**Hand-over after the visit: wafer-robot controller**

The customer builds equipment front end modules and needs a three-axis robot controller module for the cabinet below the wafer plane. Volume is 600 a year.

**Drive**
- Three 24 V brushed motors, 0.5 A continuous each, and the lift's spring-applied brake, 0.3 A.
- Supply 24 V DC, 4 A at most.
- Two stop circuits arrive in the supply plug. Either alone must cut the motors and set the brake; nothing may restart by itself.

**Cables (D-subs to IEC 60807-3)**
- From above: three 15-way male encoder plugs, hoods 15 x 42 mm, gripped by their ends; two size 00 push-pull coaxial monitor leads; host RS-232, 9-way female; pendant, 9-way male.
- Along the plate, at one end: 37-way female I/O plug, 120 N to push home; five-pole supply plug, 5.08 mm pitch; motor cable. We choose the motor plug, but it must fit no other port.
- Keep places for two more D-subs beside the motor cable and for a third serial port.

**Fit**
- Within 350 x 175 x 80 mm, sockets included, plugs not.
- 1.5 kg at most; the fitter holds it in one hand.
- M4 screws come up through the cabinet plate.

**Use**
- Clean-room air, 0 to 55 °C. It must not stir up or shed particles, and is wiped with isopropanol.
- IP20. Every metal panel within 0.1 ohm of earth. The 24 V field signals isolated to 500 V.
- People lean a hand on top: 150 N.
- Settings can be reached with the case closed, but a passing hand or cable must not change them.
- A failed section of the electronics is exchanged by itself.

**Our side**
Sheet-metal, machining and electronics assembly in house; regular suppliers for mouldings, castings, extrusions, springs, finishing, labels, cables and catalogue parts.

# The design

**What the brief comes down to**

Peak current is three axes at a 0.83 A limit, the brake at 0.3 A and about 0.3 A for the logic, encoders and pendant: 3.1 A, or 74 W at 24 V. Most of it leaves through the motor cable. I estimate that 6 W stays in the case. The mechanical loads are 150 N from a hand on the lid and 120 N from the 37-way plug.

**Design decisions**

1. **Four boards on three levels.** One flat board would need about 46,700 mm², which fits a 350 x 175 mm plan. It loses because any fault would scrap all the electronics, and all the ports would start from one height. I split the work into amplifier, processor, interface and motion boards.
   - The amplifier lies lowest, 8 mm above the underside, because its heat goes into the floor.
   - The processor and interface boards share a deck at 36 mm. That leaves 26.4 mm above the amplifier board for its 25 mm stop relays.
   - The motion board bridges the two at 55.6 mm.

2. **Two port heights on top.** The encoder plugs are gripped by their ends, so their panel lies only 2 mm below the lid's top face. Soldered to the motion board, their sockets stand 6.3 mm high; from the deck below they would need 25.9 mm. The settings must be shielded, so they share a panel 16.9 mm down with the serial ports. The mode slider ends another 1.1 mm below that panel's face and is set with a pen.

3. **Ports belong to the boards, not the lid.** Sockets fixed to the lid would drag wiring along whenever it came off. Instead each panel is clamped to its sockets by jack posts, and the lid has windows over them. The lid carries no wires and lifts off after four M3 screws.

4. **Aluminium sheet case, 305 x 150 x 67 mm.** Chassis and cover are 1.5 mm 5052-H32, about 0.5 kg together. Steel only 1.0 mm thick would weigh about 1.0 kg and take the module to 1.6 kg, over the limit. The cover springs onto side rails with 0.1 mm play a side; the end walls get 0.4 mm.

5. **A well with four walls.** The deep window can't supply four full walls, because neighbouring sides need the same corner metal. One wall is a lip folded from the cover. A folded strip, spot-welded in, makes the other three.

6. **Slots, not a fan.** A fan would stir up particles. The top, sides and ends have 0.107 m² of surface; at 5 W/m²K, 6 W warms them by about 11 K. There are 41 slots in the top and 36 in the sides, all 3 mm wide. The motor bridges sit over a 5 mm aluminium bar and a soft pad. A pad alone would have to fill 6.5 mm; with the bar it fills 1.5 mm.

7. **Columns under the lid.** I estimate that the bare cover starts to yield at about 130 N, less than the 150 N of a hand. Three spacer columns therefore run up from the floor and end 0.3 to 0.9 mm below solid metal beside the slots.

8. **A motor port that accepts only its own plug.** A 15-way socket would take an encoder plug, and a 9-way socket the pendant's. I use 26 high-density contacts in the 15-way shell; eight are wired.

9. **One plate for the end ports.** The end wall has three equal cutouts, one in use. A 1.5 mm stainless plate behind it blanks the other two and rises to hold the 37-way connector. If the plate takes the whole 120 N, the moment at its screws is 120 x 25.85 = 3,100 Nmm. The net 44.5 mm width there has a section modulus of 16.7 mm³, so the stress is 186 MPa. Type 304 yields at about 210 MPa. Aluminium would bend nearly three times as far.

10. **Stops in hardware.** Each stop circuit drives its own relay. The two relays lie in series in the motor supply, which also feeds the brake. So far one welded contact defeats its stop circuit, and only the firmware prevents a restart, so the brief's demand on the stops is missed. Before release the amplifier board needs a hardware latch, so that either circuit drops both relays until someone resets them, and the stops must reach the performance level that the customer's risk assessment asks for. Still to be worked out are the latch's circuit, where its reset comes from and how a welded relay blocks that reset. The model still shows the amplifier board without this latch.

**Making 600 a year**

- Chassis and cover: turret-punched, folded, clear anodised with earth contacts masked. The cover's slots alone have 11 m of edge, which favours one 3 mm slot tool over a laser. The rail holes lie 0.9 mm from a bend, so they are drilled after folding.
- Panels, well wall and port plate: laser-cut and tumbled, so that no burrs shed; folded where needed. The aluminium ones are anodised, the well wall together with the cover after welding.
- Heat bar: sawn from 25 x 5 mm flat bar and drilled.
- Pad and label: die-cut.
- Boards: FR4, populated, soldered and tested one by one.
- Bought: connectors, switches, jack posts, spacers, 18 clinched standoffs, clinch nuts and studs, screws and lock nuts.

**Assembly, from the floor up**

1. Press the clinch parts into the anodised chassis. Screw in the port plate.
2. Fit the heat bar, its pad and the amplifier board; then the motor socket and its leads.
3. Fit twelve 28 mm spacers. Lower the interface board 7 mm inboard, slide its 37-way connector out through the plate and fit the jack posts.
4. Connect the supply and earth leads. Fit the processor board, the next spacers and the ribbons.
5. Fit the host panel and its label, then the motion board and the encoder panel.
6. Test earth bonding, isolation and each stop circuit.
7. Lower the cover, fit its four screws and test its earth bonding too.

**Check against the brief**

| Target | Verdict |
|---|---|
| 350 x 175 x 80 mm | Met: 312 x 156 x 71 mm over sockets and screws |
| 1.5 kg | Met: 1.1 kg |
| 4 A supply | Met by calculation: 3.1 A peak |
| 0.5 A continuous a motor | To be tested; laid out for 0.6 A |
| Either stop cuts motors and brake, no restart | Missed: one welded contact defeats its stop circuit, and only the firmware, still to be added, prevents a restart; no safety level is claimed yet |
| Given plugs | Met; encoder hoods stand 0.5 mm apart |
| Motor plug fits no other port | Met |
| Places for later ports | Met; using them takes a new port plate, or a new host panel and interface board |
| M4 from below | Met: four nuts, 234 x 124 mm apart |
| 0 to 55 °C | To be tested |
| No particles stirred up or shed | No fan; shedding to be tested |
| Isopropanol | To be tested on the label |
| IP20 | Met: the widest gap, beside the supply header, is 10.3 mm, too narrow for the 12 mm test finger and the 12.5 mm sphere |
| 0.1 ohm to earth | To be tested; the encoder panel's path runs through its sockets and board |
| 500 V isolation | To be tested; the home switches come in with the encoders and are not isolated. Open: the customer must say whether they are 24 V field signals; if so, the motion board needs isolators for them |
| 150 N on the lid | To be tested |
| 120 N on the 37-way | To be tested; the plate's calculated margin is only 1.1 |
| Settings shielded but reachable | Met: the mode slider ends 1.1 mm and the DIP sliders 2.5 mm below the face of the sunken panel |
| Sections exchanged singly | Met, but the motion board comes off before any other, and the processor board before the amplifier |

Two more trade-offs: the rails cover half the height of the lowest side slots, and nothing is sealed against liquid, so the case is wiped and never sprayed.

design.py (build123d, millimetres) builds the pieces and their assembly, and ends with product, the parts list, where each made piece names the folder of its shop programs. Its other words: bodies: what moves as one, the first standing still; joins: how the copies of a body hold; joints: a tree, each at 0 in the pose drawn; after: joints that move first; holds_by: the pair that keeps a setting, or hand, or load; stops: copies that meet at the end of a range; order: each copy with the way it comes from, and how far; show: about six seconds of the product at work; along: threaded on before the wire is fixed; part_of: the larger machine; carries: the load of its use; yearly: how many are made in a year; spec: the ratings, loads, sizes and flows of such a product; harnesses: wires and cables with their ends, holds and runs, cut to length.

FILE: design.py
"""Three-axis wafer-robot controller: four boards in a slotted aluminium case."""
from math import radians, tan

from build123d import *


# Case: x from the closed end, y from the near side
LENGTH, WIDTH, HEIGHT = 305, 150, 67
MID = WIDTH / 2
SHEET, RADIUS = 1.5, 1.5
BEND = SHEET + RADIUS
RAIL_PLAY, WALL_PLAY = 0.1, 0.4  # a side; the cover springs at the rails, but not at the walls
M3, M3_CLEAR, M3_CLINCH, M4, M4_CLINCH = 3, 3.4, 4.2, 4, 5.4
WASHER, EARTH_WASHER, JACK_WASHER, RING_LUG = 0.5, 0.8, 0.6, 0.8

# Cover
SKIRT_Z = 0.5
SLOT = 3
TOP_SLOT, TOP_PITCH, TOP_ROWS = 65.5, 8.7, (16, 16, 9)
TOP_BANKS = [44.5 + 78 * i for i in range(3)]
TOP_FIRST = MID - TOP_PITCH * (TOP_ROWS[0] - 1) / 2
SIDE_SLOT, SIDE_PITCH, SIDE_ROWS, SIDE_FIRST = 77, 8.9, 6, 11  # the far side is alike
SIDE_BANKS = [49 + 90.5 * i for i in range(3)]
SCREW_X, SCREW_Z, SCREW_HOLE = (15.5, 265.5), 6, 4  # the holes take up the scatter of three bends
WINDOW, WINDOW_AT = (63.5, 46), (201.25, 119.5)
WELL_X, WELL, WELL_Z = 240, (46, 126), 51.5
WELL_AT = (WELL_X + WELL[0] / 2, MID)
LIP, LIP_Z = 109, 51.5
RELIEF, RELIEF_W = 0.9, SHEET + 0.3  # how far a relief runs past its bend; a tongue of the well wall slips into its width
WELL_LIP, SLIT = WELL[1] - 2 * RELIEF_W, 22
SLIT_SHIFT = SLIT / 2 - BEND - RELIEF

# Well wall: the cover's blank has no metal for all four sides of the well, so three are a folded strip
WELL_SPAN, WELL_H = WELL_LIP + 2 * SHEET, HEIGHT - SHEET - WELL_Z  # its cheeks spring onto the lip's ends
CHEEK, TONGUE = WELL[0] + SHEET + BEND, 47
WELD_LAP = (96, 15)

# Chassis
INSET = SHEET + RAIL_PLAY
WALL_W, WALL_H, WALL_CHAMFER = WIDTH - 2 * (SHEET + WALL_PLAY), HEIGHT - SHEET, 1.5
NOTCH, NOTCH_Z = LIP + 3, 33
RAIL, RAIL_H, RAIL_RELIEF = 289, 11, 3
PORT_Y, PORT_Z = [MID + 46 * i for i in (-1, 0, 1)], 18
FEET = [(x, y) for x in (28, 262) for y in (13, WIDTH - 13)]  # M4 nuts for the cabinet plate
EARTH_AT = (204, 135)
TIE_AT, TIE = (235, 40), (18, 4, 3)

# Board stack
BOARD, BOARD_HOLE = 1.6, 3.2
STANDOFF, LONG_SPACER, MID_SPACER, SHORT_SPACER = 8, 28, 18, 11
DECK_Z = STANDOFF + LONG_SPACER
DECK_TOP = DECK_Z + BOARD
MOTION_Z = DECK_TOP + MID_SPACER
MOTION_TOP = MOTION_Z + BOARD
NEAR, CROSS, FAR = 13, 90, WIDTH - 13
LEFT_POST, RIGHT_POST, END_POST = 160, 231, 282
BRIDGE_X, BRIDGE_PITCH = 50, 28
BRIDGE_Y = [MID + BRIDGE_PITCH * i for i in (-1, 0, 1)]
PAD_POSTS, PAD_POST_HOLE = [(BRIDGE_X, MID + BRIDGE_PITCH * i / 2) for i in (-1, 1)], 6  # they draw the board onto its pad
# Three columns end just under the cover's cross bands and carry a hand that leans on it
LONG_REST_AT, SHORT_REST_AT, WELL_REST_AT = (sum(TOP_BANKS[:2]) / 2, MID), (LEFT_POST, 78), (RIGHT_POST, CROSS)
LONG_REST, SHORT_REST, COLUMN_HOLE = 27, 8, 8
AMP_POSTS = [(x, y) for x in (17, 147) for y in (27, WIDTH - 27)] + PAD_POSTS
CPU_POSTS = [(x, y) for x in (72, LEFT_POST) for y in (NEAR, FAR)] + [LONG_REST_AT, SHORT_REST_AT]
HEADER_POST, SWITCH_POST = (END_POST, 93), (END_POST, 129)  # the second runs on up to the host panel's switch end
IO_POSTS = [(RIGHT_POST, y) for y in (NEAR, CROSS, FAR)] + [(END_POST, NEAR), HEADER_POST, SWITCH_POST]
MOTION_POSTS = [SHORT_REST_AT, (LEFT_POST, FAR), (RIGHT_POST, FAR), WELL_REST_AT]
DECK_POSTS = CPU_POSTS + IO_POSTS
AMP_EDGES, CPU_EDGES = (12, 22, 152, 128), (67, 8, 165, 142)
IO_EDGES, MOTION_EDGES = (215, 8, 301.2, 142), (140, 68, 235, 144)
AMP_LINK, IO_LINK, MOTION_LINK = ((75, 51), (22, 51)), ((157, 53), (223, 53)), ((92, 115), (147, 115))  # ribbon headers, the processor's first
POWER_Y = 110
SPREADER, GAP_PAD, PAD_R = (25, 136, 5), (20, 68, 2), 2  # the board squeezes the pad by a quarter
SPREADER_STUDS = [(BRIDGE_X, NEAR), (BRIDGE_X, FAR)]

# D-subs to IEC 60807-3, by ways: flange length, fixing centres, length of the socket's nose
DSUB = {9: (30.8, 25, 16.4), **dict.fromkeys((15, 26), (39.1, 33.3, 24.7)), 37: (69.3, 63.5, 54.9)}
FLANGE_W, FLANGE_T, NOSE_W, NOSE_H, SHELL_T, SLOPE = 12.5, 0.8, 7.9, 6, 0.4, 10
PIN_PITCH, ROW_PITCH = 2.77, 2.84
# The motor port has 26 contacts in the 15-way shell, so that motor and encoder plugs can't be swapped
DENSE_ROWS, DENSE_PITCH, DENSE_ROW_PITCH, DENSE_FIRST = (9, 9, 8), 2.29, 1.98, 8.6
REAR_MARGIN = 1.4  # the back of the 15-way shell is 27.5 x 10.7
CUTOUT_MARGIN, CUTOUT_ENDS, CUTOUT_R, CUTOUT_HOLE = 1.75, 0.3, 2, 3.2  # its cutout is 28.8 x 11.4
DIMPLE, DIMPLE_PITCH = 1.2, 5.5
JACK, JACK_PITCH, JACK_HOLE, JACK_AF = 2.85, 0.635, 3.1, 4.75  # 4-40 UNC
POST, TALL_POST = (4.8, 6.3), (6, 7.9)  # hexagon, stud
POST_DEPTH, JACK_NUT_H, BUSH = 3.8, 1.6, 5.5
TAIL = 3

# Encoder panel
ENCODER_RISE = 6.3
ENCODER_Z = MOTION_TOP + ENCODER_RISE
ENCODER_PANEL = (WINDOW[0] + 5, WINDOW[1] + 5)
ENCODERS = [(180.7 + 15.5 * i, 118.5) for i in range(3)]
MONITORS = [(227.7, 110 + 15.5 * i) for i in range(2)]
BARREL, BARREL_H, BARREL_PITCH, RING_NUT_H, LEG_PITCH = 7, 7.5, 0.5, 2.5, 5.08  # push-pull coaxial, size 00
LAMP_AT, LAMP_NOTCH = (224.5, 141.5), (3, 7)

# Host panel
HOST_Z = DECK_TOP + SHORT_SPACER
HOST_EDGES = (240.5, 16.5, 287.5, 133.5)
SERIAL_X = 258
SPARE_AT, PENDANT_AT, HOST_AT = [(SERIAL_X, 35 + 20 * i) for i in range(3)]
PANEL_POST = (SERIAL_X - DSUB[9][1] / 2, SPARE_AT[1])
LABEL, LABEL_AT, LABEL_R, LABEL_CUT = (29, 12, 0.5), (263.3, SPARE_AT[1]), 1, 3
LABEL_CORNERS = [(i * LABEL[0] / 2 - dx, j * LABEL[1] / 2 - dy)
                 for i, j, dx, dy in ((-1, -1, 0, 0), (1, -1, 0, 0), (1, 1, 0, LABEL_CUT), (1, 1, LABEL_CUT, 0), (-1, 1, 0, 0))]
DIP_AT, DIP_WINDOW, DIP_PITCH = (256, 109), (26, 7), (2.54, 7.62)
MODE_AT, MODE_WINDOW, MODE_PITCH, MODE_HOLE, MODE_TRAVEL = (256, 122), (12.5, 6), 4.7, 1.8, 2.4
RESET_AT, RESET_HOLE, RESET_SLOT = (274.5, 122), 6, 2.5  # the keyhole's slot is also the flange's relief
HOST_FLANGE, HOST_FLANGE_H = RESET_AT[0] - RESET_SLOT / 2 - HOST_EDGES[0], 12.3  # under a finger the flanges come down on the board

# End connectors
IO_PLUG_AT = (IO_EDGES[2] + FLANGE_T, 55, DECK_TOP + FLANGE_W / 2)
IO_PIN_SET = 4.94  # board edge to the first row
HEADER_AT, HEADER, POLES, POLE_PITCH = (298, 107), (12, 27.4, 8.6), 5, 5.08  # pluggable terminal, 5.08 pitch
# A plate inside the end wall blanks the spare ports and carries the 37-way connector
PLATE_BAR, PLATE_RISER = (134, 17), (84, 41.7)

# Cables between the boards: nets from pin 1 on
AXES = "TRZ"  # turn, reach, lift
AMP_BUS = ["+5V", "+5V", "GND", "GND", "RELAY", *[f"{net}_{axis}" for axis in AXES for net in ("FWD", "REV", "AMPS")],
           "GND", "BUS_VOLTS", "LOOP1", "LOOP2", "DROPPED1", "DROPPED2", "BRAKE", "GND", "GND", "GND"]
MOTION_BUS = ["+5V", "+5V", "GND", "GND", *[f"{net}_{axis}" for axis in AXES for net in ("A", "B", "INDEX", "HOME")], "GND", "DAC1", "DAC2", "GND"]
IO_BUS = ["+5V", "+5V", "GND", "RESET", "RX1", "TX1", *[f"OUT{i}" for i in (4, 3, 2, 1)], *[f"IN{i}" for i in range(8, 0, -1)],
          "RX2", "TX2", "MODE", "DIP_DATA", "DIP_CLOCK", "DIP_LOAD", "GND", "GND"]
POWER_LEADS = ["STOP2", "STOP1", "0V", "FUSED"]
MOTOR_LEADS = [f"MOTOR{pole}_{axis}" for axis in AXES for pole in (1, 2)] + ["BRAKE_PLUS", "BRAKE_MINUS"]

LOW = (Align.CENTER, Align.CENTER, Align.MIN)
HIGH = (Align.CENTER, Align.CENTER, Align.MAX)


def d_corners(ways, margin, ends=0):
    """Corners of a D that stands margin outside the socket's nose, and more at its ends; the wide side is +y."""
    y = NOSE_W / 2 + margin
    x = DSUB[ways][2] / 2 + margin + ends + 0.4
    narrow = x - 2 * y * tan(radians(SLOPE))
    return [(-narrow, -y), (narrow, -y), (x, y), (-x, y)]


def d_shape(ways, margin, radius=2, ends=0):
    with BuildSketch() as shape:
        Polygon(*d_corners(ways, margin, ends), align=None)
        fillet(shape.vertices(), radius)
    return shape.sketch


def d_fixings(ways):
    return [(side * DSUB[ways][1] / 2, 0) for side in (-1, 1)]


def d_pins(ways):
    if ways == sum(DENSE_ROWS):
        return [(DENSE_FIRST + (row % 2 / 2 - i) * DENSE_PITCH, (1 - row) * DENSE_ROW_PITCH) for row, count in enumerate(DENSE_ROWS) for i in range(count)]
    return [((i - (ways - 1) / 2) * PIN_PITCH / 2, ROW_PITCH / 2 * (-1) ** i) for i in range(ways)]


def d_cutout(ways):
    with BuildSketch() as cutout:
        add(d_shape(ways, CUTOUT_MARGIN, CUTOUT_R, CUTOUT_ENDS))
        with Locations(*d_fixings(ways)):
            Circle(CUTOUT_HOLE / 2)
    return cutout.sketch


def d_drilling(ways):
    with BuildSketch() as drilling:
        with Locations(*d_pins(ways)):
            Circle(0.5)
        with Locations(*d_fixings(ways)):
            Circle(BOARD_HOLE / 2)
    return drilling.sketch


def flange(corner, inward, up, length, height):
    """A right-angle bend with its leg; corner is the middle of the outside mould line."""
    with BuildPart() as bent:
        with BuildSketch(Plane(corner, x_dir=inward, z_dir=Vector(inward).cross(Vector(0, 0, up)))):
            with Locations((BEND, BEND)):
                Circle(BEND)
                Circle(RADIUS, mode=Mode.SUBTRACT)
            Rectangle(BEND, BEND, align=Align.MIN, mode=Mode.INTERSECT)
            with Locations((0, BEND)):
                Rectangle(SHEET, height - BEND, align=Align.MIN)
        extrude(amount=length / 2, both=True)
    return bent.part


def make_cover():
    with BuildPart() as cover:
        with BuildSketch(Plane.XY.offset(HEIGHT - SHEET)):
            with Locations((LENGTH / 2, MID)):
                Rectangle(LENGTH, WIDTH - 2 * BEND)
            with Locations(WINDOW_AT):
                Rectangle(*WINDOW, mode=Mode.SUBTRACT)
            with Locations(WELL_AT):
                Rectangle(*WELL, mode=Mode.SUBTRACT)
            for x, lip in ((WELL_X, WELL_LIP), (LENGTH, LIP)):
                with Locations((x, MID)):
                    Rectangle(2 * BEND, lip + RELIEF_W, mode=Mode.SUBTRACT)
                    with Locations((SLIT_SHIFT, 0)), GridLocations(0, lip + RELIEF_W, 1, 2):
                        SlotOverall(SLIT, RELIEF_W, mode=Mode.SUBTRACT)
            with Locations(*[(x, TOP_FIRST + i * TOP_PITCH) for x, rows in zip(TOP_BANKS, TOP_ROWS) for i in range(rows)]):
                SlotOverall(TOP_SLOT, SLOT, mode=Mode.SUBTRACT)
        extrude(amount=SHEET)
        add(flange((LENGTH / 2, 0, HEIGHT), (0, 1, 0), -1, LENGTH, HEIGHT - SKIRT_Z))
        add(flange((LENGTH / 2, WIDTH, HEIGHT), (0, -1, 0), -1, LENGTH, HEIGHT - SKIRT_Z))
        with BuildSketch(Plane.XZ):
            with Locations(*[(x, SIDE_FIRST + i * SIDE_PITCH) for x in SIDE_BANKS for i in range(SIDE_ROWS)]):
                SlotOverall(SIDE_SLOT, SLOT)
            with Locations(*[(x, SCREW_Z) for x in SCREW_X]):
                Circle(SCREW_HOLE / 2)
        extrude(amount=-WIDTH, mode=Mode.SUBTRACT)
        add(flange((LENGTH, MID, HEIGHT), (-1, 0, 0), -1, LIP, HEIGHT - LIP_Z))
        add(flange((WELL_X, MID, HEIGHT), (-1, 0, 0), -1, WELL_LIP, HEIGHT - WELL_Z))
    return cover.part


def make_well_wall():
    """Lies on the well's end wall, with the cheeks folded down and the weld lap up; the tongues locate it in the cover's slits."""
    with BuildPart() as wall:
        with BuildSketch():
            Rectangle(WELL_SPAN - 2 * BEND, WELL_H, align=(Align.CENTER, Align.MIN))
            with Locations((0, WELL_H)):
                Rectangle(WELD_LAP[0] + RELIEF_W, 2 * BEND, mode=Mode.SUBTRACT)
                with GridLocations(WELD_LAP[0] + RELIEF_W, 0, 2, 1):
                    SlotOverall(2 * (BEND + RELIEF_W), RELIEF_W, rotation=90, mode=Mode.SUBTRACT)
        extrude(amount=SHEET)
        add(flange((0, WELL_H, 0), (0, -1, 0), 1, *WELD_LAP))
        for side in (-1, 1):
            add(flange((side * WELL_SPAN / 2, WELL_H / 2, SHEET), (-side, 0, 0), -1, WELL_H, CHEEK))
        with Locations((0, WELL_H, SHEET - CHEEK)), GridLocations(WELL_SPAN - SHEET, 0, 2, 1):
            Box(SHEET, SHEET, TONGUE, align=(Align.CENTER, Align.MIN, Align.MIN))
    return wall.part


def make_chassis():
    with BuildPart() as chassis:
        with BuildSketch():
            with Locations((LENGTH / 2, MID)):
                Rectangle(LENGTH - 2 * BEND, WALL_W)
                with GridLocations(0, WIDTH - 2 * INSET, 1, 2):
                    Rectangle(RAIL + RAIL_RELIEF, 2 * BEND, mode=Mode.SUBTRACT)
                with GridLocations(RAIL + RAIL_RELIEF, WALL_W, 2, 2):
                    SlotOverall(2 * (BEND + RAIL_RELIEF), RAIL_RELIEF, rotation=90, mode=Mode.SUBTRACT)
            for places, d in ((AMP_POSTS + DECK_POSTS, M3_CLINCH), (FEET, M4_CLINCH), (SPREADER_STUDS, M3), ([EARTH_AT], M4)):
                with Locations(*places):
                    Circle(d / 2, mode=Mode.SUBTRACT)
            with Locations(TIE_AT):
                Rectangle(*TIE[:2], mode=Mode.SUBTRACT)
        extrude(amount=SHEET)
        # Lanced bridge for the motor leads' tie
        foot, rise = TIE[0] / 2, TIE[2]
        arch = [(-foot, 0), (rise - foot, rise), (foot - rise, rise), (foot, 0)]
        with BuildSketch(Plane((*TIE_AT, 0), x_dir=(1, 0, 0), z_dir=(0, -1, 0))):
            Polygon(*arch, *[(x, z + SHEET) for x, z in reversed(arch)], align=None)
        extrude(amount=TIE[1] / 2, both=True)
        # End walls and side rails
        add(flange((0, MID, 0), (1, 0, 0), 1, WALL_W, WALL_H))  # the closed end
        add(flange((LENGTH, MID, 0), (-1, 0, 0), 1, WALL_W, WALL_H))
        chamfer(chassis.edges().filter_by(Axis.X).group_by(Axis.Z)[-1], WALL_CHAMFER)
        add(flange((LENGTH / 2, INSET, 0), (0, 1, 0), 1, RAIL, RAIL_H))
        add(flange((LENGTH / 2, WIDTH - INSET, 0), (0, -1, 0), 1, RAIL, RAIL_H))
        with BuildSketch(Plane.YZ.offset(LENGTH)):
            with Locations((MID, NOTCH_Z)):
                Rectangle(NOTCH, HEIGHT, align=(Align.CENTER, Align.MIN))
            with Locations(*[(y, PORT_Z) for y in PORT_Y]):
                add(d_cutout(15))
        extrude(amount=-SHEET, mode=Mode.SUBTRACT)
        with BuildSketch(Plane.XZ):
            with Locations(*[(x, SCREW_Z) for x in SCREW_X]):
                Circle(M3_CLINCH / 2)
        extrude(amount=-WIDTH, mode=Mode.SUBTRACT)
    return chassis.part


def make_encoder_panel():
    with BuildPart() as panel:
        with BuildSketch():
            with Locations(WINDOW_AT):
                RectangleRounded(*ENCODER_PANEL, 2)
            with Locations(*[Location(at, 90) for at in ENCODERS]):
                add(d_cutout(15), mode=Mode.SUBTRACT)
            with Locations(*MONITORS):
                Circle(BARREL / 2 + 0.3, mode=Mode.SUBTRACT)
            with Locations(LAMP_AT):
                Rectangle(*LAMP_NOTCH, mode=Mode.SUBTRACT)
        extrude(amount=SHEET)
    return panel.part


def make_host_panel():
    x0, y0, x1, y1 = HOST_EDGES
    with BuildPart() as panel:
        with BuildSketch() as face:
            with Locations((x0, y0)):
                Rectangle(x1 - x0, y1 - y0, align=Align.MIN)
            fillet(face.vertices().group_by(Axis.X)[-1], 2)
            with Locations((x0, y0), (x0, y1 - BEND)):
                Rectangle(HOST_FLANGE + RESET_SLOT, BEND, align=Align.MIN, mode=Mode.SUBTRACT)
            with Locations((RESET_AT[0], y0 + BEND)):
                SlotOverall(2 * RELIEF + RESET_SLOT, RESET_SLOT, rotation=90, mode=Mode.SUBTRACT)
            with Locations(PENDANT_AT, HOST_AT):
                add(d_cutout(9), mode=Mode.SUBTRACT)
            with Locations(PANEL_POST, SWITCH_POST):
                Circle(M3_CLEAR / 2, mode=Mode.SUBTRACT)
            with Locations(DIP_AT):
                RectangleRounded(*DIP_WINDOW, 1, mode=Mode.SUBTRACT)
            with Locations(MODE_AT):
                SlotOverall(*MODE_WINDOW, mode=Mode.SUBTRACT)
            with Locations(RESET_AT):
                Circle(RESET_HOLE / 2, mode=Mode.SUBTRACT)
                Rectangle(RESET_SLOT, y1 - RESET_AT[1], align=(Align.CENTER, Align.MIN), mode=Mode.SUBTRACT)
        extrude(amount=SHEET)
        add(flange((x0 + HOST_FLANGE / 2, y1, SHEET), (0, -1, 0), -1, HOST_FLANGE, HOST_FLANGE_H))
        add(flange((x0 + HOST_FLANGE / 2, y0, SHEET), (0, 1, 0), -1, HOST_FLANGE, HOST_FLANGE_H))
    return panel.part


def make_port_label():
    """Self-adhesive film on the place of a third serial port, which is left uncut."""
    with BuildPart() as label:
        with BuildSketch() as face:
            Polygon(*LABEL_CORNERS, align=None)
            fillet(face.vertices(), LABEL_R)
        extrude(amount=LABEL[2])
    return label.part


def make_port_plate():
    """Its x and y are the case's y and z."""
    with BuildPart() as plate:
        with BuildSketch() as face:
            with Locations((MID - PLATE_BAR[0] / 2, PORT_Z - PLATE_BAR[1] / 2)):
                Rectangle(*PLATE_BAR, align=Align.MIN)
                Rectangle(*PLATE_RISER, align=Align.MIN)
            fillet(face.vertices(), 2)
            with Locations((PORT_Y[0], PORT_Z)):
                add(d_cutout(26), mode=Mode.SUBTRACT)
            with Locations(*[(y, PORT_Z) for y in PORT_Y[1:]]), Locations(*d_fixings(15)):
                Circle(M3_CLEAR / 2, mode=Mode.SUBTRACT)
            with Locations(IO_PLUG_AT[1:]):
                add(d_cutout(37), mode=Mode.SUBTRACT)
        extrude(amount=SHEET)
    return plate.part


def make_heat_spreader():
    with BuildPart() as spreader:
        Box(*SPREADER, align=LOW)
        with GridLocations(0, FAR - NEAR, 1, 2):
            Hole(M3_CLEAR / 2)
        with GridLocations(0, BRIDGE_PITCH, 1, 2):
            Hole(PAD_POST_HOLE / 2)
    return spreader.part


def make_thermal_pad():
    with BuildPart() as pad:
        with BuildSketch():
            RectangleRounded(*GAP_PAD[:2], PAD_R)
            with GridLocations(0, BRIDGE_PITCH, 1, 2):
                Circle(PAD_POST_HOLE / 2, mode=Mode.SUBTRACT)
        extrude(amount=GAP_PAD[2])
    return pad.part


def board_outline(edges, posts):
    x0, y0, x1, y1 = edges
    with BuildSketch() as outline:
        with Locations((x0, y0)):
            Rectangle(x1 - x0, y1 - y0, align=Align.MIN)
        with Locations(*posts):
            Circle(BOARD_HOLE / 2, mode=Mode.SUBTRACT)
    return outline.sketch


def make_amplifier_board():
    with BuildPart() as board:
        extrude(board_outline(AMP_EDGES, AMP_POSTS), BOARD)
        with Locations(LONG_REST_AT):
            Hole(COLUMN_HOLE / 2)
    return board.part


def make_processor_board():
    with BuildPart() as board:
        extrude(board_outline(CPU_EDGES, CPU_POSTS), BOARD)
    return board.part


def make_interface_board():
    with BuildPart() as board:
        with BuildSketch():
            add(board_outline(IO_EDGES, IO_POSTS + [PANEL_POST]))
            with Locations(PENDANT_AT, HOST_AT):
                add(d_drilling(9), mode=Mode.SUBTRACT)
            with Locations((IO_EDGES[2] - IO_PIN_SET, IO_PLUG_AT[1])), GridLocations(0, DSUB[37][1], 1, 2):
                Circle(BOARD_HOLE / 2, mode=Mode.SUBTRACT)
            with Locations(Location((IO_EDGES[2] - IO_PIN_SET - ROW_PITCH / 2, IO_PLUG_AT[1]), 90)), Locations(*d_pins(37)):
                Circle(0.5, mode=Mode.SUBTRACT)
            with Locations(DIP_AT), GridLocations(*DIP_PITCH, 8, 2):
                Circle(0.4, mode=Mode.SUBTRACT)
            with Locations(MODE_AT), GridLocations(MODE_PITCH, 0, 3, 1):
                Circle(MODE_HOLE / 2, mode=Mode.SUBTRACT)
            with Locations(HEADER_AT), GridLocations(0, POLE_PITCH, 1, POLES):
                Circle(0.7, mode=Mode.SUBTRACT)
        extrude(amount=BOARD)
    return board.part


def make_motion_board():
    with BuildPart() as board:
        with BuildSketch():
            add(board_outline(MOTION_EDGES, MOTION_POSTS))
            with Locations(*[Location(at, 90) for at in ENCODERS]):
                add(d_drilling(15), mode=Mode.SUBTRACT)
            with Locations(*MONITORS):
                Circle(0.6, mode=Mode.SUBTRACT)
                with GridLocations(LEG_PITCH, LEG_PITCH, 2, 2):
                    Circle(0.85, mode=Mode.SUBTRACT)
        extrude(amount=BOARD)
    return board.part


# Bought parts. A D-sub's flange has its front at z = 0, and it mates toward +z.
# The metal contacts of connectors and switches are drawn in one body with their insulator or shell
def make_d_shell(ways, male=False, bushes=True, rise=0, dimples=False):
    """With a rise, the bushes stand on the board and end in board locks, which earth the shell."""
    outside = SHELL_T + 0.2 if male else 0
    with BuildPart() as shell:
        with BuildSketch():
            RectangleRounded(DSUB[ways][0], FLANGE_W, 1)
        extrude(amount=-FLANGE_T)
        extrude(d_shape(ways, outside, 2 + SHELL_T), NOSE_H)
        extrude(d_shape(ways, outside - SHELL_T), NOSE_H, both=True, mode=Mode.SUBTRACT)
        if dimples:
            with Locations((0, 0, NOSE_H - 2)), GridLocations(DIMPLE_PITCH, NOSE_W + 2 * outside, 2, 2):
                Cylinder(DIMPLE / 2, SHELL_T, rotation=(90, 0, 0), mode=Mode.SUBTRACT)
        with Locations(*d_fixings(ways)):
            if bushes:
                Cylinder(2.5, BUSH, align=HIGH)
            if rise:
                Cylinder(2, rise, align=HIGH)
                Cylinder(1.5, rise + TAIL, align=HIGH)
            Hole((JACK if bushes else JACK_HOLE) / 2, BUSH)
    return shell.part


def d_insulator(ways, depth, male):
    with BuildPart() as insulator:
        with BuildSketch(Plane.XY.offset(-FLANGE_T)):
            add(d_shape(ways, 0.9))
        extrude(amount=FLANGE_T - depth)
        with BuildSketch(Plane.XY.offset(-FLANGE_T)):
            add(d_shape(ways, 0.2 if male else -SHELL_T))
        extrude(amount=FLANGE_T + (0 if male else NOSE_H))
        with BuildSketch():
            with Locations(*d_pins(ways)):
                Circle(0.5 if male else 0.7)
        extrude(amount=NOSE_H - 0.5 if male else NOSE_H, mode=Mode.ADD if male else Mode.SUBTRACT)
    return insulator.part


def make_d_insert(ways, depth, male=False, tail=0.6):
    with BuildPart() as insert:
        add(d_insulator(ways, depth, male))
        with Locations(*[(x, y, -depth) for x, y in d_pins(ways)]):
            Cylinder(tail / 2, TAIL, align=HIGH)
    return insert.part


def make_angled_insert(ways):
    with BuildPart() as insert:
        add(d_insulator(ways, BUSH, male=True))
        with Locations((0, -FLANGE_W / 2, -FLANGE_T)):
            Box(DSUB[ways][2] + 2, 11, 9.5, align=(Align.CENTER, Align.MIN, Align.MAX))
            Box(DSUB[ways][0], 2.5, 9.5, align=(Align.CENTER, Align.MIN, Align.MAX))
        # Solder tails and board locks
        with BuildSketch(Plane((0, -FLANGE_W / 2, -FLANGE_T - IO_PIN_SET), x_dir=(1, 0, 0), z_dir=(0, 1, 0))):
            with Locations((0, ROW_PITCH / 2)), Locations(*d_pins(ways)):
                Circle(0.3)
            with Locations(*d_fixings(ways)):
                Circle(1.5)
        extrude(amount=-TAIL)
    return insert.part


def make_hex_post(across, height, thread, stud, depth):
    with BuildPart() as post:
        with BuildSketch():
            RegularPolygon(across / 2, 6, major_radius=False, rotation=30)
        extrude(amount=height)
        Cylinder(thread / 2, stud, align=HIGH)
        with Locations((0, 0, height)):
            Hole(thread / 2, depth)
    return post.part


def make_monitor_socket():
    with BuildPart() as socket:
        Box(BARREL + 0.5, BARREL + 0.5, ENCODER_RISE, align=HIGH)
        Cylinder(BARREL / 2, BARREL_H, align=LOW)
        with Locations((0, 0, BARREL_H)):
            CounterBoreHole(2, 2.8, 3, BARREL_H)
        with Locations((0, 0, -ENCODER_RISE)):
            Cylinder(0.4, TAIL, align=HIGH)
            with GridLocations(LEG_PITCH, LEG_PITCH, 2, 2):
                Box(1, 1, TAIL, align=HIGH)
    return socket.part


def make_monitor_insulator():
    with BuildPart() as insulator:
        Cylinder(2, BARREL_H - 1.5, align=LOW)
        Hole(0.35)
    return insulator.part


def make_ring_nut():
    with BuildPart() as nut:
        Cylinder(4.75, RING_NUT_H, align=LOW)
        chamfer(nut.edges().sort_by(Axis.Z)[-1], 0.9)
        Box(8.5, 10, RING_NUT_H, align=LOW, mode=Mode.INTERSECT)  # spanner flats
        Hole(BARREL / 2)
    return nut.part


def make_supply_header():
    """The pins stand on x = 0; the plug comes from +x."""
    depth, _, height = HEADER
    with BuildPart() as header:
        with Locations((depth / 2 - 2, 0)):
            Box(*HEADER, align=LOW)
        with BuildSketch(Plane.YZ.offset(depth - 2)):
            with GridLocations(POLE_PITCH, 0, POLES, 1):
                with Locations((0, 3.8)):
                    RectangleRounded(4, 5.6, 1)
                with Locations((0, height + 1)):
                    Circle(2.1)
        extrude(amount=-8, mode=Mode.SUBTRACT)
        with GridLocations(0, POLE_PITCH, 1, POLES):
            Cylinder(0.5, TAIL, align=HIGH)
            with Locations((5, 0, 3.8)):
                Box(7, 1, 1)
    return header.part


def make_dip_switch():
    # The switch, 6 high, its socket, 3 high, and its eight sliders, which are set by hand, are one body
    with BuildPart() as switch:
        Box(22.5, 9.8, 9, align=LOW)
        with Locations((0, 0, 9)), GridLocations(DIP_PITCH[0], 0, 8, 1):
            Box(1.6, 4.4, 1, align=HIGH, mode=Mode.SUBTRACT)
            with Locations((0, 1.2)):
                Box(1.6, 2, 2)
        with GridLocations(*DIP_PITCH, 8, 2):
            Cylinder(0.25, TAIL, align=HIGH)
    return switch.part


def make_mode_switch():
    with BuildPart() as switch:
        Box(12.7, 6.6, 6.4, align=LOW)
        with Locations((0, 0, 6.4)):
            Box(2.6 + MODE_TRAVEL, 2.6, 2, align=HIGH, mode=Mode.SUBTRACT)
        with GridLocations(MODE_PITCH, 0, 3, 1):
            Box(0.8, 1.3, TAIL, align=HIGH)
    return switch.part


def make_mode_slider():
    """It stays under the panel's face and is set with a pen, so that no cable or finger changes the mode by chance."""
    with BuildPart() as slider:
        with Locations((-MODE_TRAVEL / 2, 0, 4.4)):
            Box(2.5, 2.5, 7, align=LOW)
    return slider.part


def make_pan_screw(length=6):
    with BuildPart() as screw:
        Cylinder(2.8, 2.4, align=LOW)
        fillet(screw.edges().sort_by(Axis.Z)[-1], 1.3)
        Cylinder(M3 / 2, length, align=HIGH)
        with BuildSketch(Plane.XY.offset(2.4)):
            Rectangle(3, 0.7)
            Rectangle(0.7, 3)
        extrude(amount=-1.5, mode=Mode.SUBTRACT)
    return screw.part


def make_button_screw(length=8):
    with BuildPart() as screw:
        Cylinder(2.85, 1.65, align=LOW)
        fillet(screw.edges().sort_by(Axis.Z)[-1], 1.3)
        Cylinder(M3 / 2, length, align=HIGH)
        with BuildSketch(Plane.XY.offset(1.65)):
            RegularPolygon(1, 6, major_radius=False)
        extrude(amount=-1.1, mode=Mode.SUBTRACT)
    return screw.part


def make_ring(outside, bore, height):
    with BuildPart() as ring:
        Cylinder(outside / 2, height, align=LOW)
        Hole(bore / 2)
    return ring.part


def make_clinch_nut(thread, shank, body, height):
    with BuildPart() as nut:
        Cylinder(body / 2, height, align=LOW)
        Cylinder(shank / 2, 0.9, align=HIGH)
        Hole(thread / 2)
    return nut.part


def make_stud(thread, length):
    # The heads of studs and standoffs sink flush into the sheet and are left off
    with BuildPart() as stud:
        Cylinder(thread / 2, length, align=LOW)
    return stud.part


def make_nut(thread, across, height, collar=0):
    with BuildPart() as nut:
        with BuildSketch():
            RegularPolygon(across / 2, 6, major_radius=False, rotation=30)
            Circle(thread / 2, mode=Mode.SUBTRACT)
        extrude(amount=height)
        if collar:
            with Locations((0, 0, height)):
                add(make_ring(across - 0.4, thread, collar))
    return nut.part


def jack_places(place, ways, lift=0):
    return [place * Pos(x, y, lift) for x, y in d_fixings(ways)]


def thread(male, d, pitch, z0, z1, at=(0, 0)):
    return {"male": male, "d": d, "pitch": pitch, "from": [*at, z0], "to": [*at, z1]}


def d_sub(name, bought, ways, bushes=True, insert="black plastic"):
    threads = [thread(False, JACK, JACK_PITCH, 0, -BUSH, at) for at in d_fixings(ways) if bushes]
    return {f"{name} shell": {"bought": bought, "material": "steel", "finish": "nickel", "threads": threads},
            f"{name} insert": {"bought": bought, "material": "PBT-GF30 V0", "finish": insert}}


def spacer(height, depth=7, finish="brass"):
    return {"bought": f"hexagon spacer M3 x {height}, male-female", "material": "brass", "finish": finish,
            "threads": [thread(True, M3, 0.5, 0, -6), thread(False, M3, 0.5, height, height - depth)]}


def jack_post(height, stud):
    return {"bought": f"D-sub jack post 4-40 UNC, hexagon {height} high, stud {stud}", "material": "steel", "finish": "nickel",
            "threads": [thread(True, JACK, JACK_PITCH, 0, -stud), thread(False, JACK, JACK_PITCH, height, height - POST_DEPTH)]}


def copies(name, last, first=1):
    return [f"{name}-{i}" for i in range(first, last + 1)]


def unit(name, i=1):
    return [f"{name} shell-{i}", f"{name} insert-{i}"]


def put(names, way=(0, 0, 1), travel=80):
    return {"put": names, "from": way, "travel": travel}


def ribbon(name, after, ref, board, its_ref, nets, way, length, *points):
    """A flat cable from the processor board, which it leaves along x."""
    return {"name": name, "after": after,
            "ends": {"cpu": {"board": "Processor board-1", "ref": ref, "exit": [way, 0, 0]},
                     "far": {"board": board, "ref": its_ref, "exit": [-way, 0, 0]}},
            "runs": [["cpu", length, *points, "far"]],
            "cables": [{"kind": f"ribbon {len(nets)}-way", "from": "cpu", "to": "far",
                        "cores": [[net, str(pin), str(pin), "grey", 0.5 if net in ("+5V", "GND") else 0.01] for pin, net in enumerate(nets, 1)]}]}

if __name__ == "__main__":
    OUTWARD = Rot(0, 90, 90)
    SIDES = [Pos(x, y, SCREW_Z) * Rot(turn, 0, 0) for y, turn in ((0, 90), (WIDTH, -90)) for x in SCREW_X]
    MOTOR_PORT, *SPARE_PORTS = [Pos(LENGTH, y, PORT_Z) * OUTWARD for y in PORT_Y]
    ENCODER_PORTS = [Pos(*at, ENCODER_Z) * Rot(0, 0, 90) for at in ENCODERS]
    PENDANT_PORT, HOST_PORT = Pos(*PENDANT_AT, HOST_Z), Pos(*HOST_AT, HOST_Z)
    FIELD_PORT = Pos(*IO_PLUG_AT) * OUTWARD
    FLIP = Rot(180, 0, 0)
    screw, button = make_pan_screw(), make_button_screw()
    washer, earth_washer = make_ring(7, 3.2, WASHER), make_ring(8, 4.3, EARTH_WASHER)
    rail_nut, foot_nut = make_clinch_nut(M3, M3_CLINCH, 6.3, 1.5), make_clinch_nut(M4, M4_CLINCH, 7.9, 2)
    standoff, stud, nut = make_ring(M3_CLINCH, M3, STANDOFF), make_stud(M3, 12), make_nut(M3, 5.5, 2.4, collar=1.6)
    long_spacer, mid_spacer, short_spacer = [make_hex_post(5.5, h, M3, 6, 7) for h in (LONG_SPACER, MID_SPACER, SHORT_SPACER)]
    post, tall_post = [make_hex_post(JACK_AF, h, JACK, length, POST_DEPTH) for h, length in (POST, TALL_POST)]
    jack_washer, jack_nut, ring_nut = make_ring(5.3, 3, JACK_WASHER), make_nut(JACK, JACK_AF, JACK_NUT_H), make_ring_nut()
    encoder_shell, encoder_insert = make_d_shell(15, rise=ENCODER_RISE), make_d_insert(15, ENCODER_RISE)
    monitor_shell, monitor_insert = make_monitor_socket(), make_monitor_insulator()
    assembly = Compound(children=[
        Pos() * make_chassis(),  # Chassis-1
        Pos() * make_cover(),  # Cover-1
        Pos(WELL_X + WELL[0], MID, WELL_Z) * OUTWARD * make_well_wall(),  # Well wall-1
        *[side * Pos(0, 0, -INSET - SHEET) * FLIP * rail_nut for side in SIDES],  # Rail nut
        *[side * washer for side in SIDES],  # Cover washer
        *[side * Pos(0, 0, WASHER) * screw for side in SIDES],  # Cover screw
        *[Pos(*at, SHEET) * foot_nut for at in FEET],  # Mounting nut
        *[Pos(*at) * standoff for at in AMP_POSTS + DECK_POSTS],  # Standoff
        Pos(*EARTH_AT) * make_stud(M4, 12),  # Earth stud-1
        Pos(*EARTH_AT, SHEET) * earth_washer,  # Earth washer-1
        Pos(*EARTH_AT, SHEET + EARTH_WASHER + RING_LUG) * make_nut(M4, 7, 3.2, collar=1.8),  # Earth nut-1
        Pos(LENGTH - 2 * SHEET, 0, 0) * OUTWARD * make_port_plate(),  # Port plate-1
        *[place * button for port in SPARE_PORTS for place in jack_places(port, 15)],  # Blank screw
        *[place * FLIP * nut for port in SPARE_PORTS for place in jack_places(port, 15, -2 * SHEET)],  # Blank nut
        MOTOR_PORT * Pos(0, 0, FLANGE_T) * make_d_shell(26, bushes=False),  # Motor socket shell-1
        MOTOR_PORT * Pos(0, 0, FLANGE_T) * make_d_insert(26, BUSH, tail=1.2),  # Motor socket insert-1
        *[place * tall_post for place in jack_places(MOTOR_PORT, 26, FLANGE_T)],  # Tall jack post
        *[place * FLIP * jack_washer for place in jack_places(MOTOR_PORT, 26, -2 * SHEET)],  # Jack washer
        *[place * FLIP * jack_nut for place in jack_places(MOTOR_PORT, 26, -2 * SHEET - JACK_WASHER)],  # Jack nut
        *[Pos(*at) * stud for at in SPREADER_STUDS],  # Spreader stud
        Pos(BRIDGE_X, MID, SHEET) * make_heat_spreader(),  # Heat spreader-1
        *[Pos(*at, SHEET + SPREADER[2]) * nut for at in SPREADER_STUDS],  # Nut
        Pos(BRIDGE_X, MID, SHEET + SPREADER[2]) * make_thermal_pad(),  # Thermal pad-1
        Pos(0, 0, STANDOFF) * make_amplifier_board(),  # Amplifier board-1
        *[Pos(*at, STANDOFF + BOARD) * screw for at in AMP_POSTS],  # Board screw
        *[Pos(*at, STANDOFF) * long_spacer for at in DECK_POSTS],  # Long spacer
        Pos(0, 0, DECK_Z) * make_processor_board(),  # Processor board-1
        Pos(0, 0, DECK_Z) * make_interface_board(),  # Interface board-1
        *[Pos(*at, DECK_TOP) * screw for at in DECK_POSTS if at not in MOTION_POSTS + [LONG_REST_AT, SWITCH_POST]],  # Board screw
        Pos(*LONG_REST_AT, DECK_TOP) * make_hex_post(5.5, LONG_REST, M3, 6, 7),  # Long cover spacer-1
        FIELD_PORT * make_d_shell(37, male=True),  # Field connector shell-1
        FIELD_PORT * make_angled_insert(37),  # Field connector insert-1
        Pos(*HEADER_AT, DECK_TOP) * make_supply_header(),  # Supply header-1
        PENDANT_PORT * make_d_shell(9, rise=SHORT_SPACER, dimples=True),  # Pendant socket shell-1
        PENDANT_PORT * make_d_insert(9, SHORT_SPACER),  # Pendant socket insert-1
        HOST_PORT * make_d_shell(9, male=True, rise=SHORT_SPACER),  # Host connector shell-1
        HOST_PORT * make_d_insert(9, SHORT_SPACER, male=True),  # Host connector insert-1
        Pos(*DIP_AT, DECK_TOP) * make_dip_switch(),  # DIP switch-1
        Pos(*MODE_AT, DECK_TOP) * make_mode_switch(),  # Mode switch-1
        Pos(*MODE_AT, DECK_TOP) * make_mode_slider(),  # Mode slider-1
        *[Pos(*at, DECK_TOP) * short_spacer for at in (PANEL_POST, SWITCH_POST)],  # Panel spacer
        Pos(*PANEL_POST, DECK_Z) * FLIP * nut,  # Nut-3
        Pos(0, 0, HOST_Z) * make_host_panel(),  # Host panel-1
        *[Pos(*at, HOST_Z + SHEET) * screw for at in (PANEL_POST, SWITCH_POST)],  # Panel screw
        Pos(*LABEL_AT, HOST_Z + SHEET) * make_port_label(),  # Port label-1
        *[place * post for port in (PENDANT_PORT, HOST_PORT) for place in jack_places(port, 9, SHEET)],  # Jack post
        *[Pos(*at, DECK_TOP) * mid_spacer for at in MOTION_POSTS],  # Stack spacer
        Pos(0, 0, MOTION_Z) * make_motion_board(),  # Motion board-1
        *[Pos(*at, MOTION_TOP) * screw for at in MOTION_POSTS if at not in (SHORT_REST_AT, WELL_REST_AT)],  # Board screw
        *[Pos(*at, MOTION_TOP) * make_hex_post(5.5, SHORT_REST, M3, 6, 5) for at in (SHORT_REST_AT, WELL_REST_AT)],  # Short cover spacer
        *[port * encoder_shell for port in ENCODER_PORTS],  # Encoder socket shell
        *[port * encoder_insert for port in ENCODER_PORTS],  # Encoder socket insert
        *[Pos(*at, ENCODER_Z) * monitor_shell for at in MONITORS],  # Monitor socket shell
        *[Pos(*at, ENCODER_Z) * monitor_insert for at in MONITORS],  # Monitor socket insert
        Pos(0, 0, ENCODER_Z) * make_encoder_panel(),  # Encoder panel-1
        *[Pos(*at, ENCODER_Z + SHEET) * ring_nut for at in MONITORS],  # Ring nut
        *[place * post for port in ENCODER_PORTS for place in jack_places(port, 15, SHEET)],  # Jack post
        *[place * post for place in jack_places(FIELD_PORT, 37, SHEET)],  # Jack post
    ])

ALUMINIUM = {"material": "aluminium 5052-H32", "finish": "aluminium"}  # clear anodised, with bare patches at the earth contacts
LOCK_WASHER = {"material": "spring steel", "finish": "zinc steel"}  # drawn as plain rings, as tightened
STANDOFFS = copies("Standoff", len(AMP_POSTS + DECK_POSTS))
CLINCHED = copies("Rail nut", 4) + copies("Mounting nut", 4) + STANDOFFS + copies("Spreader stud", 2) + ["Earth stud-1"]
ON_INTERFACE = ["Field connector insert-1", *unit("Pendant socket"), *unit("Host connector"), "Supply header-1", "DIP switch-1", "Mode switch-1"]
ON_MOTION = copies("Encoder socket shell", 3) + copies("Encoder socket insert", 3) + copies("Monitor socket shell", 2)
MOTOR_CUPS = {str(pin): [LENGTH + FLANGE_T - BUSH - TAIL, PORT_Y[0] + y, PORT_Z + z] for pin, (y, z) in enumerate(d_pins(26)[:len(MOTOR_LEADS)], 1)}

product = {
    "name": "Wafer-robot controller module",
    "yearly": 600,
    "part_of": "equipment front end module",
    "pieces": {
        "Chassis": {"folder": "chassis", **ALUMINIUM},
        "Cover": {"folder": "cover", **ALUMINIUM},
        "Well wall": {"folder": "well_wall", **ALUMINIUM},
        "Encoder panel": {"folder": "encoder_panel", **ALUMINIUM},
        "Host panel": {"folder": "host_panel", **ALUMINIUM},
        "Port plate": {"folder": "port_plate", "material": "stainless steel 304", "finish": "stainless steel"},
        "Port label": {"folder": "port_label", "material": "PET", "finish": "#e2dedb plastic"},
        "Heat spreader": {"folder": "heat_spreader", "material": "aluminium 6063-T6", "finish": "aluminium"},
        "Thermal pad": {"folder": "thermal_pad", "material": "silicone", "finish": "grey rubber"},  # a soft, ceramic-filled gap filler
        "Amplifier board": {"folder": "amplifier_board", "material": "FR4", "finish": "green plastic"},
        "Processor board": {"folder": "processor_board", "material": "FR4", "finish": "green plastic"},
        "Interface board": {"folder": "interface_board", "material": "FR4", "finish": "green plastic"},
        "Motion board": {"folder": "motion_board", "material": "FR4", "finish": "green plastic"},
        **d_sub("Encoder socket", "D-sub 15 socket, straight PCB, 4-40 bushes", 15),
        **d_sub("Motor socket", "D-sub 26 high-density socket, solder cups, 3 A", 26, bushes=False),
        **d_sub("Pendant socket", "D-sub 9 socket, straight PCB, raised, 4-40 bushes", 9),
        **d_sub("Host connector", "D-sub 9 male connector, straight PCB, raised, 4-40 bushes", 9),
        **d_sub("Field connector", "D-sub 37 male connector, right-angle PCB, 4-40 bushes", 37, insert="#4a2c1c plastic"),
        "Monitor socket shell": {"bought": "push-pull coaxial socket size 00, straight PCB", "material": "brass", "finish": "nickel",
                                 "threads": [thread(True, BARREL, BARREL_PITCH, 0, BARREL_H)]},
        "Monitor socket insert": {"bought": "push-pull coaxial socket size 00, straight PCB", "material": "PEEK", "finish": "#c9a78a plastic"},
        "Ring nut": {"bought": "conical ring nut M7x0.5", "material": "brass", "finish": "nickel",
                     "threads": [thread(False, BARREL, BARREL_PITCH, 0, RING_NUT_H)]},
        "Supply header": {"bought": "pluggable terminal header 5.08, 5 poles, right-angle, 12 A", "material": "PA6 V0", "finish": "#d0701e plastic"},
        "DIP switch": {"bought": "DIP switch 8-way, 24 V 25 mA, on a DIL-16 socket", "material": "PBT-GF30 V0", "finish": "#10141f plastic"},
        "Mode switch": {"bought": "slide switch SPDT, PCB, 24 V 0.3 A", "material": "PA6", "finish": "black plastic"},
        "Mode slider": {"bought": "slide switch SPDT, PCB, 24 V 0.3 A", "material": "PA6", "finish": "light grey plastic"},
        "Jack post": jack_post(*POST),
        "Tall jack post": jack_post(*TALL_POST),
        "Jack nut": {"bought": "small hexagon nut 4-40 UNC", "material": "steel", "finish": "nickel",
                     "threads": [thread(False, JACK, JACK_PITCH, 0, JACK_NUT_H)]},
        "Long spacer": spacer(LONG_SPACER),
        "Stack spacer": spacer(MID_SPACER),
        "Panel spacer": spacer(SHORT_SPACER),
        "Long cover spacer": spacer(LONG_REST, finish="nickel"),  # plated, to tell it from the long spacers
        "Short cover spacer": spacer(SHORT_REST, 5),
        "Standoff": {"bought": "STANDOFF M3x8"},
        "Rail nut": {"bought": "CLINCH M3"},
        "Mounting nut": {"bought": "CLINCH M4"},
        "Spreader stud": {"bought": "STUD M3x12"},
        "Earth stud": {"bought": "STUD M4x12"},
        "Earth washer": {"bought": "serrated lock washer DIN 6798 A 4.3", **LOCK_WASHER},
        "Jack washer": {"bought": "split lock washer no. 4", **LOCK_WASHER},
        "Earth nut": {"bought": "ISO10511 M4"},
        "Nut": {"bought": "ISO10511 M3"},
        "Blank nut": {"bought": "ISO10511 M3"},
        "Cover washer": {"bought": "ISO7089 M3"},
        "Cover screw": {"bought": "ISO7045 M3x6"},
        "Board screw": {"bought": "ISO7045 M3x6"},
        "Panel screw": {"bought": "ISO7045 M3x6"},
        "Blank screw": {"bought": "ISO7380 M3x8", "finish": "zinc steel"},
    },
    "bodies": {"case": ["Chassis-1"], "slider": ["Mode slider-1"]},
    "joins": [
        ["Well wall-1", "Cover-1", "weld"],  # four spot welds along the lap; at each end of the lip a tack from inside ties lip, cheek and top
        *[[name, "Chassis-1", "press"] for name in CLINCHED],  # clinched: the sheet flows into an undercut, with no interference
        *[[name, "Interface board-1", "solder"] for name in ON_INTERFACE],
        *[[name, "Motion board-1", "solder"] for name in ON_MOTION],
        ["Port label-1", "Host panel-1", "glue"],  # label and pad stick by their own adhesive backs
        ["Thermal pad-1", "Heat spreader-1", "glue"],
    ],
    # The DIP sliders and the reset button move too, inside their bought units, and have no joint
    "joints": [{"name": "mode", "type": "slide", "on": "case", "moves": "slider", "at": [*MODE_AT, DECK_TOP + 5],
                "axis": [1, 0, 0], "range": [0, MODE_TRAVEL], "holds_by": ["Mode switch-1", "Mode slider-1"]}],
    "stops": [{"joint": "mode", "at": at, "between": ["Mode slider-1", "Mode switch-1"]} for at in (0, MODE_TRAVEL)],
    "carries": [{"on": ["Cover-1"], "newtons": 150}],  # a hand that leans on the top
    "order": [
        {"group": "hood", "steps": [{"put": ["Cover-1"]}, put(["Well wall-1"], (0, 0, -1))]},  # welded, then anodised
        {"group": "interface", "steps": [
            {"put": ["Interface board-1"]},
            put(unit("Field connector")), put(unit("Pendant socket")), put(unit("Host connector")),
            put(["Supply header-1", "DIP switch-1"]), put(["Mode switch-1", "Mode slider-1"]),
            put(["Panel spacer-1"]), put(["Nut-3"], (0, 0, -1))]},
        {"group": "motion", "steps": [
            {"put": ["Motion board-1"]},
            *[put(unit("Encoder socket", i)) for i in (1, 2, 3)],
            *[put(unit("Monitor socket", i)) for i in (1, 2)]]},
        {"put": ["Chassis-1"]},
        put(copies("Rail nut", 2), (0, 1, 0), 5), put(copies("Rail nut", 4, 3), (0, -1, 0), 5),
        put(copies("Mounting nut", 4)),
        put(STANDOFFS + copies("Spreader stud", 2) + ["Earth stud-1"], (0, 0, -1)),
        put(["Port plate-1"]), put(copies("Blank screw", 4), (1, 0, 0)), put(copies("Blank nut", 4), (-1, 0, 0), 15),
        put(["Heat spreader-1"]), put(copies("Nut", 2)), put(["Thermal pad-1"]),
        put(["Amplifier board-1"]), put(copies("Board screw", 6)),
        put(unit("Motor socket"), (1, 0, 0)), put(copies("Tall jack post", 2), (1, 0, 0)),
        put(copies("Jack washer", 2), (-1, 0, 0), 15), put(copies("Jack nut", 2), (-1, 0, 0), 15),
        put(["Earth washer-1"]),
        put(copies("Long spacer", len(DECK_POSTS))),
        {"put": ["@interface"], "path": [[-7, 0, 0], [0, 0, 80]]}, put(copies("Jack post", 12, 11), (1, 0, 0)),
        put(["Earth nut-1"]), put(["Processor board-1"]),
        put(copies("Board screw", 12, 7)), put(["Long cover spacer-1", "Panel spacer-2"]), put(copies("Stack spacer", 4)),
        put(["Host panel-1"]), put(copies("Jack post", 4)), put(copies("Panel screw", 2)), put(["Port label-1"]),
        put(["@motion"]), put(copies("Board screw", 14, 13)), put(copies("Short cover spacer", 2)),
        put(["Encoder panel-1"]), put(copies("Jack post", 10, 5)), put(copies("Ring nut", 2)),
        put(["@hood"]),
        put(copies("Cover washer", 2), (0, -1, 0)), put(copies("Cover screw", 2), (0, -1, 0)),
        put(copies("Cover washer", 4, 3), (0, 1, 0)), put(copies("Cover screw", 4, 3), (0, 1, 0)),
    ],
    "harnesses": [
        {"name": "Motor leads", "after": "Jack nut-1",
         "ends": {"amp": {"board": "Amplifier board-1", "ref": "J2"},
                  "port": {"on": "Motor socket insert-1", "by": "solder", "at": MOTOR_CUPS["5"], "out": [-1, 0, 0], "pins": MOTOR_CUPS}},
         "holds": {"tie": {"tie": "Chassis-1", "at": [*TIE_AT, SHEET + TIE[2] + 2.6], "along": [1, 0, 0]}},
         "runs": [["amp", 90, "tie", 72, "port"]],
         "wires": [[net, f"amp.{i}", f"port.{pin}", f"AWG22 {colour}", 0.3 if "BRAKE" in net else 0.6] for i, (net, pin, colour)
                   in enumerate(zip(MOTOR_LEADS, reversed(MOTOR_CUPS), ("brown", "orange", "violet", "grey", "blue", "white", "red", "black")), 1)]},
        {"name": "Supply leads", "after": "@interface",
         "ends": {"io": {"board": "Interface board-1", "ref": "J2"},
                  "amp": {"board": "Amplifier board-1", "ref": "J1"},
                  "earth": {"on": "Earth stud-1", "by": "ring M4", "at": [*EARTH_AT, SHEET + EARTH_WASHER], "out": [-1, 0, 0], "row": [0, 0, 1]}},
         "runs": [["io", 72, "amp"], ["io", 72, "earth"]],
         "wires": [["FUSED", "io.2", "amp.4", "AWG20 red", 3.1], ["0V>GND", "io.3", "amp.3", "AWG20 black", 3.1],
                   ["STOP1", "io.4", "amp.2", "AWG22 orange", 0.05], ["STOP2", "io.5", "amp.1", "AWG22 white", 0.05],
                   ["PE", "io.1", "earth.1", "AWG20 green-yellow"]]},
        ribbon("Amplifier ribbon", "Stack spacer-1", "J1", "Amplifier board-1", "J3", AMP_BUS, -1, 68),
        ribbon("Interface ribbon", "Stack spacer-1", "J2", "Interface board-1", "J1", IO_BUS, 1, 68),
        ribbon("Motion ribbon", "Stack spacer-1", "J3", "Motion board-1", "J1", MOTION_BUS, 1, 65),
    ],
    # The watts are for three axes at their current limit with the brake released; about 6 of them stay in the case
    "spec": {"size": [312, 156, 71], "grams": 1100, "volts": 24, "watts": 75, "ip": 20, "range_c": [0, 55],
             "loads": [{"on": "Field connector shell-1", "newtons": 120, "way": [-1, 0, 0]},  # mating forces, about 3.3 N a contact
                       {"on": "Field connector shell-1", "newtons": 50, "way": [0, 0, -1]},  # a tug on its cable
                       {"on": "Host panel-1", "newtons": 30, "way": [0, 0, -1], "at": [MODE_AT[0], MODE_AT[1] + 5, HOST_Z + SHEET]},  # a thumb
                       {"on": "Encoder socket shell-2", "newtons": 50, "way": [0, 0, -1]},
                       {"on": "Motor socket shell-1", "newtons": 50, "way": [-1, 0, 0]},
                       {"on": "Pendant socket shell-1", "newtons": 30, "way": [0, 0, -1]}],
             "mates": [*[[name, "D-sub 15 socket"] for name in copies("Encoder socket shell", 3)], ["Motor socket shell-1", "D-sub 26 high-density socket"],
                       ["Pendant socket shell-1", "D-sub 9 socket"], ["Host connector shell-1", "D-sub 9 male"],
                       ["Field connector shell-1", "D-sub 37 male"], ["Supply header-1", "pluggable terminal 5.08"],
                       *[[name, "push-pull coaxial 00"] for name in copies("Monitor socket shell", 2)],
                       *[[name, "M4"] for name in copies("Mounting nut", 4)]]},
    "show": [{"move": {"mode": MODE_TRAVEL}, "seconds": 1.5}, {"light": True, "seconds": 3}, {"move": {"mode": 0}, "seconds": 1.5}],
}
